**Kick-off: replacement gasket pad for a wafer robot's vacuum blade**

Polishing lines wear out the pad that seals and grips the wafer at the blade's tip. Their maintenance teams want a second source. We expect to sell 2,000 a year.

**Duty.** The robot lifts wet 200 mm wafers (SEMI M1, 0.725 mm thick) upright out of a water tank. The whole tip stops behind the wafer, with the wafer's centre on the blade's centreline. Vacuum is normally 60 kPa below atmosphere, and 80 kPa at most. At 60 kPa a wet wafer must not slip under three times its own weight.

**The blade, which we can't alter or drill.** It is rigid and 1.5 mm thick. Its flat tip is 55 mm across at its widest, with front corners of 16 mm radius and flanks that close in by 5° each toward the arm. The flat runs 32 mm back from the front edge. The vacuum port is a round-ended opening, 28 mm across the blade by 4 mm along it, centred 15 mm behind the front edge.

**Targets**
- Blade and pad together stay under 2.5 mm thick, to enter the cassette.
- The wafer stays at least 0.4 mm off the tip.
- A nick 4 mm deep from the outer edge must not open a leak.
- The pad survives three months of deionised water, slurry traces and brief isopropyl alcohol wipes, at 10 to 60 °C.
- No fibres, powder or metal reach the wafer.
- A gloved technician changes it without heat or special tools, placing every edge within 1.5 mm by eye. It must neither overhang the flat nor cover the port. The blade may stay out of water for two days afterwards.

**Cost and making.** Aim for €3 each at the factory, with tooling paid off in the first year. The maker is a small gasket shop with a 5-tonne press and no labour for assembling pads one by one.

# The design

## What the wafer asks of the vacuum

A 200 mm wafer, 0.725 mm thick, has a volume of 22.8 cm³. At 2.33 g/cm³ it weighs 53 g, or 0.52 N. Three times that is 1.56 N, acting along the blade.

I assume a wet friction coefficient of 0.2. The clamp must then be 1.56 / 0.2 = 7.8 N. At 60 kPa that takes 130 mm² of open area under the wafer. The port alone has about 109 mm² and would give 6.5 N, so the pad must open a larger chamber over it.

The other loads are small. The pad is squeezed at up to 80 kPa over its opening, and the bond to the blade carries the wafer's weight in shear. Water, a thin space and quick replacement matter more than strength.

## Sealing without touching the blade's design

| Option | What happens at the brief's limits | Verdict |
|---|---|---|
| O-ring around the port | Needs a groove in a blade we can't alter | Out |
| Moulded lip seal | Follows an uneven wafer well, but a mould at an assumed €4,000 takes €2 of the €3 in the first year | Out |
| Flat rubber frame, glued on by the technician | Needs wet adhesive and curing at the robot, with a risk of glue in the port | Out |
| Flat rubber frame with its own adhesive film | Needs no blade features; goes on by hand | Chosen |

Wafer and blade are both flat and rigid, so I choose a flat land. Suction supplies the sealing force: at 60 kPa, 17.3 N over 969 mm² of land, or 0.018 MPa. That this closes the matte rubber against the wafer isn't shown. A leak test must settle it before release; if it fails, the rubber must be softer or smoother. The adhesive film seals the lower face as well as holding it.

## Fitting the outline to the tip

The pad follows the tip's outline, set in by 2.5 mm all round. Hand placement can use 1.5 mm of that and cutting about 0.2 mm, so no edge hangs over.

This gives a pad 50 mm across and 27 mm along the blade. The front corners have a 13.5 mm radius and the short sides lean in by 5°. The straight rear edge is 47.7 mm long and meets the sides at sharp corners, which give the technician a place to start the liner.

## One opening, with land left around it

A round hole that clears the 28 mm port with 1.7 mm to spare at each end would be 31.4 mm across. That is more than the pad's 27 mm along the blade, so the opening is a slot.

The slot is 33.3 × 9.2 mm with half-round ends. Its centre is 12.4 mm behind the pad's front edge, or 14.9 mm behind the blade's. It clears the port by about 2.5 mm all round, again more than the 1.7 mm of placing and cutting error.

- Slot area: 9.2 × 24.1 + π × 4.6² = 288 mm².
- Clamp at 60 kPa: 0.06 × 288 = 17.3 N.
- Slip force: 0.2 × 17.3 = 3.5 N, over six times the wafer's weight.

A wider slot would clamp harder but cost land. At 17 mm wide about the same centre, it would leave 12.4 − 8.5 = 3.9 mm at the front, and a 4 mm nick would cross it.

As chosen, the land is 7.8 mm at the middle of the front, 10 mm at the rear and 8.3 mm at the ends. It is narrowest near the front corners, where the two arcs come closest: 13.5 − 4.6 − 1.23 = 7.7 mm.

## A thickness caught between cassette and blade

The cassette leaves 2.5 − 1.5 = 1.0 mm for the fitted pad. I allow 0.1 mm for the adhesive film. Rubber 1.0 mm thick would bring the blade to 2.6 mm, which is too much. Rubber 0.25 mm thick would hold the wafer only 0.35 mm off the tip, which is too little.

I choose 0.5 mm of rubber. The fitted pad is 0.6 mm thick, and the blade with it 2.1 mm. A 0.1 mm liner makes it 0.7 mm as sold.

The land's area is 969 mm². At 80 kPa the clamp is 23 N, so the mean pressure is 23 / 969 = 0.024 MPa. With a modulus near 3.5 MPa for 60 Shore A rubber, the squeeze is about 0.7%. The wafer therefore stays about 0.6 mm off the tip.

## Rubber, film and liner for wet work

| Ply, from the top | Material | Process | Why |
|---|---|---|---|
| Rubber, 0.5 mm | Solid black EPDM, peroxide cured, 60 Shore A, primed on its back | Calendered sheet, laminated to the tape | Bears water and a brief alcohol wipe; solid, so it doesn't soak up slurry as open foam would |
| Adhesive film, 0.1 mm | Polyester carrier with water-resistant acrylic adhesive on both faces | Bought as tape | The carrier keeps thin rubber from stretching as it is laid |
| Liner, 0.1 mm | White polyester with a release coat | Comes on the tape | Sheds no paper fibres |
| Whole pad | The laminate above | Steel-rule die, one stroke | One cheap tool and no assembly |

Silicone was the other candidate for the rubber. Ordinary acrylic tape holds poorly on it, while primed EPDM takes that tape. The top keeps the matte face of the calendered sheet, with no talc, coating or print.

Three times the wafer's weight puts 1.56 / 969 = 0.0016 MPa of shear on the adhesive, so the bond area is ample. Water creeping in from the edges is the real risk, and the wide land slows it.

## One stroke through everything

At 2,000 a year, a steel-rule die at an assumed €200 adds €0.10 to each pad in the first year. A rotary die would cost more and earn its speed only at larger volumes.

The die cuts outline and slot through rubber, film and liner together. The plies can't lie out of register, and no adhesive face is left bare. This asks for the same outline in every ply, so there is no pull tab. The curves are ones a rule can be bent to, and the sharp rear corners are mitred joints.

The rule is 217 mm long: 140 mm for the outline and 77 mm for the slot. Allowing 90 N per millimetre, the stroke needs 19.5 kN, or about 2 tonnes, on the 5-tonne press.

The laminate is bought as 56 mm strip, which leaves a 3 mm web on each side. A 30 mm pitch leaves 3 mm between pads.

## From strip to blade

1. The supplier primes the rubber, rolls it onto the tape without stretch, rests it for 24 hours and slits it.
2. The shop cuts each pad with the liner down and removes the slug.
3. It inspects the land for nicks, wipes the face and bags the pad flat.
4. The technician peels off the old pad, then cleans and dries the blade.
5. They bend a rear corner back to start the liner, lay the slot over the port with the round corners toward the tip, and roll the pad down.
6. The blade stays dry for 24 hours and is then tried with a dummy wafer.

## Check against the brief

| Target | Verdict |
|---|---|
| No slip at three times the wafer's weight | To be tested; 3.5 N calculated against 1.56 N, on an assumed friction of 0.2 |
| Pad seals on the wafer | Not shown; leak test at 60 kPa to be done |
| Blade and pad under 2.5 mm | Met: 2.1 mm |
| Wafer at least 0.4 mm off the tip | Met: about 0.6 mm under full vacuum |
| 4 mm nick opens no leak | Met: 3.7 mm of land remains at the narrowest place |
| No overhang, port clear | Met: about 2.5 mm of margin against 1.7 mm of error |
| Three months in water, slurry and alcohol wipes, 10 to 60 °C | To be tested |
| No fibres, powder or metal | No metal parts; the EPDM must be ordered free of zinc oxide, and extractable metals and shedding tested |
| Changed by gloved hand, back in water within two days | 24-hour wait planned; peeling with gloves and the bond to be tested |
| €3 each, tooling included | Not costed; the flat shape, the rule die and the single stroke serve it, but laminate, cutting and packing must be priced before release |
| 5-tonne press, no assembly | Met by estimate: about 2 tonnes, one piece |

Four weak spots remain:

- Without a tab, the liner is slow to start with gloves. If the glove trial fails, it must get one.
- The sharp rear corners that help there are also where lifting is likeliest to begin. This stays open until the soak test; if they lift, they must be rounded.
- Soaking in alcohol would soften the acrylic, so cleaning must stay a brief wipe.
- The pad suits only blades under 1.9 mm thick; a thicker one would need a stepped tip.

design.py (build123d, millimetres) builds the pieces and their assembly, and ends with product, the parts list, where each made piece names the folder of its shop programs. Its other words: bodies: what moves as one, the first standing still; order: each copy with the way it comes from, and how far; part_of: the larger machine; yearly: how many are made in a year; spec: the ratings, loads, sizes and flows of such a product.

FILE: design.py
"""Self-adhesive gasket pad for the vacuum port at the tip of a wafer robot's blade."""

from math import radians, tan

from build123d import *


LENGTH = 50  # across the blade, along y
WIDTH = 27  # along the blade, from the front edge at x = 0 toward the arm
NOSE_RADIUS = 13.5
SIDE_ANGLE = 5  # the short sides lean in toward the rear edge
SLOT_LENGTH = 33.3
SLOT_WIDTH = 9.2
REAR_BORDER = 10
SLOT_X = WIDTH - REAR_BORDER - SLOT_WIDTH / 2

# Plies of the laminate, from below
LINER_THICKNESS = 0.1  # white release liner, peeled off at fitting
FILM_THICKNESS = 0.1  # double-coated adhesive film, which holds and seals the pad on the blade
RUBBER_THICKNESS = 0.5  # with film and a 1.5 blade, under the 2.5 that a 200 mm cassette allows
HEIGHT = LINER_THICKNESS + FILM_THICKNESS + RUBBER_THICKNESS

# Corners of the outline before the nose is rounded
FRONT_Y = LENGTH / 2 - NOSE_RADIUS + NOSE_RADIUS * tan(radians(45 + SIDE_ANGLE / 2))
REAR_Y = FRONT_Y - WIDTH * tan(radians(SIDE_ANGLE))
FRONT_CORNERS = [(0, FRONT_Y), (0, -FRONT_Y)]
REAR_CORNERS = [(WIDTH, -REAR_Y), (WIDTH, REAR_Y)]


def make_pad():
    """Rubber, adhesive film and liner, laminated first and cut as one, so that their edges are flush.
    The slot frames the blade's vacuum port; the flat top seals on the back of a 200 mm wafer (SEMI M1)."""
    with BuildPart() as pad:
        with BuildSketch() as outline:
            Polygon(*FRONT_CORNERS, *REAR_CORNERS, align=None)
            fillet(outline.vertices().group_by(Axis.X)[0], NOSE_RADIUS)
            with Locations((SLOT_X, 0)):
                SlotOverall(SLOT_LENGTH, SLOT_WIDTH, rotation=90, mode=Mode.SUBTRACT)
        extrude(amount=HEIGHT)
    return pad.part


if __name__ == "__main__":
    assembly = Compound(children=[
        Location((0, 0, 0)) * make_pad(),  # Pad-1
    ])

product = {
    "name": "Robot blade gasket pad",
    "yearly": 2000,
    "part_of": "wafer robot's vacuum blade",
    "pieces": {
        "Pad": {"folder": "pad", "material": "rubber EPDM", "finish": "black rubber"},
    },
    "bodies": {"gasket": ["Pad-1"]},
    "order": [{"put": ["Pad-1"]}],
    "spec": {
        "size": [WIDTH, LENGTH, HEIGHT],
        "grams": 0.8,
        "wafer": 200,
        "mates": [
            ["Pad-1", "back of a 200 mm wafer", [SLOT_X, 0, HEIGHT], [0, 0, 1]],  # a flat land, pressed by suction alone
            ["Pad-1", "end effector tip", [SLOT_X, 0, LINER_THICKNESS], [0, 0, -1]],  # the adhesive, once the liner is off; no standard face
        ],
        "vacuum": ["Pad-1"],
        "mbar": 400,  # absolute, in the slot: 60 kPa clamps the wafer with 17 N
        "wetted": ["Pad-1"],
        "meets": ["deionised water", "polishing slurry", "isopropyl alcohol"],  # the alcohol as a cleaning wipe
        "range_c": [10, 60],
        "loads": [{"on": "Pad-1", "newtons": 23, "way": [0, 0, -1]}],  # 80 kPa at most over the slot
    },
}
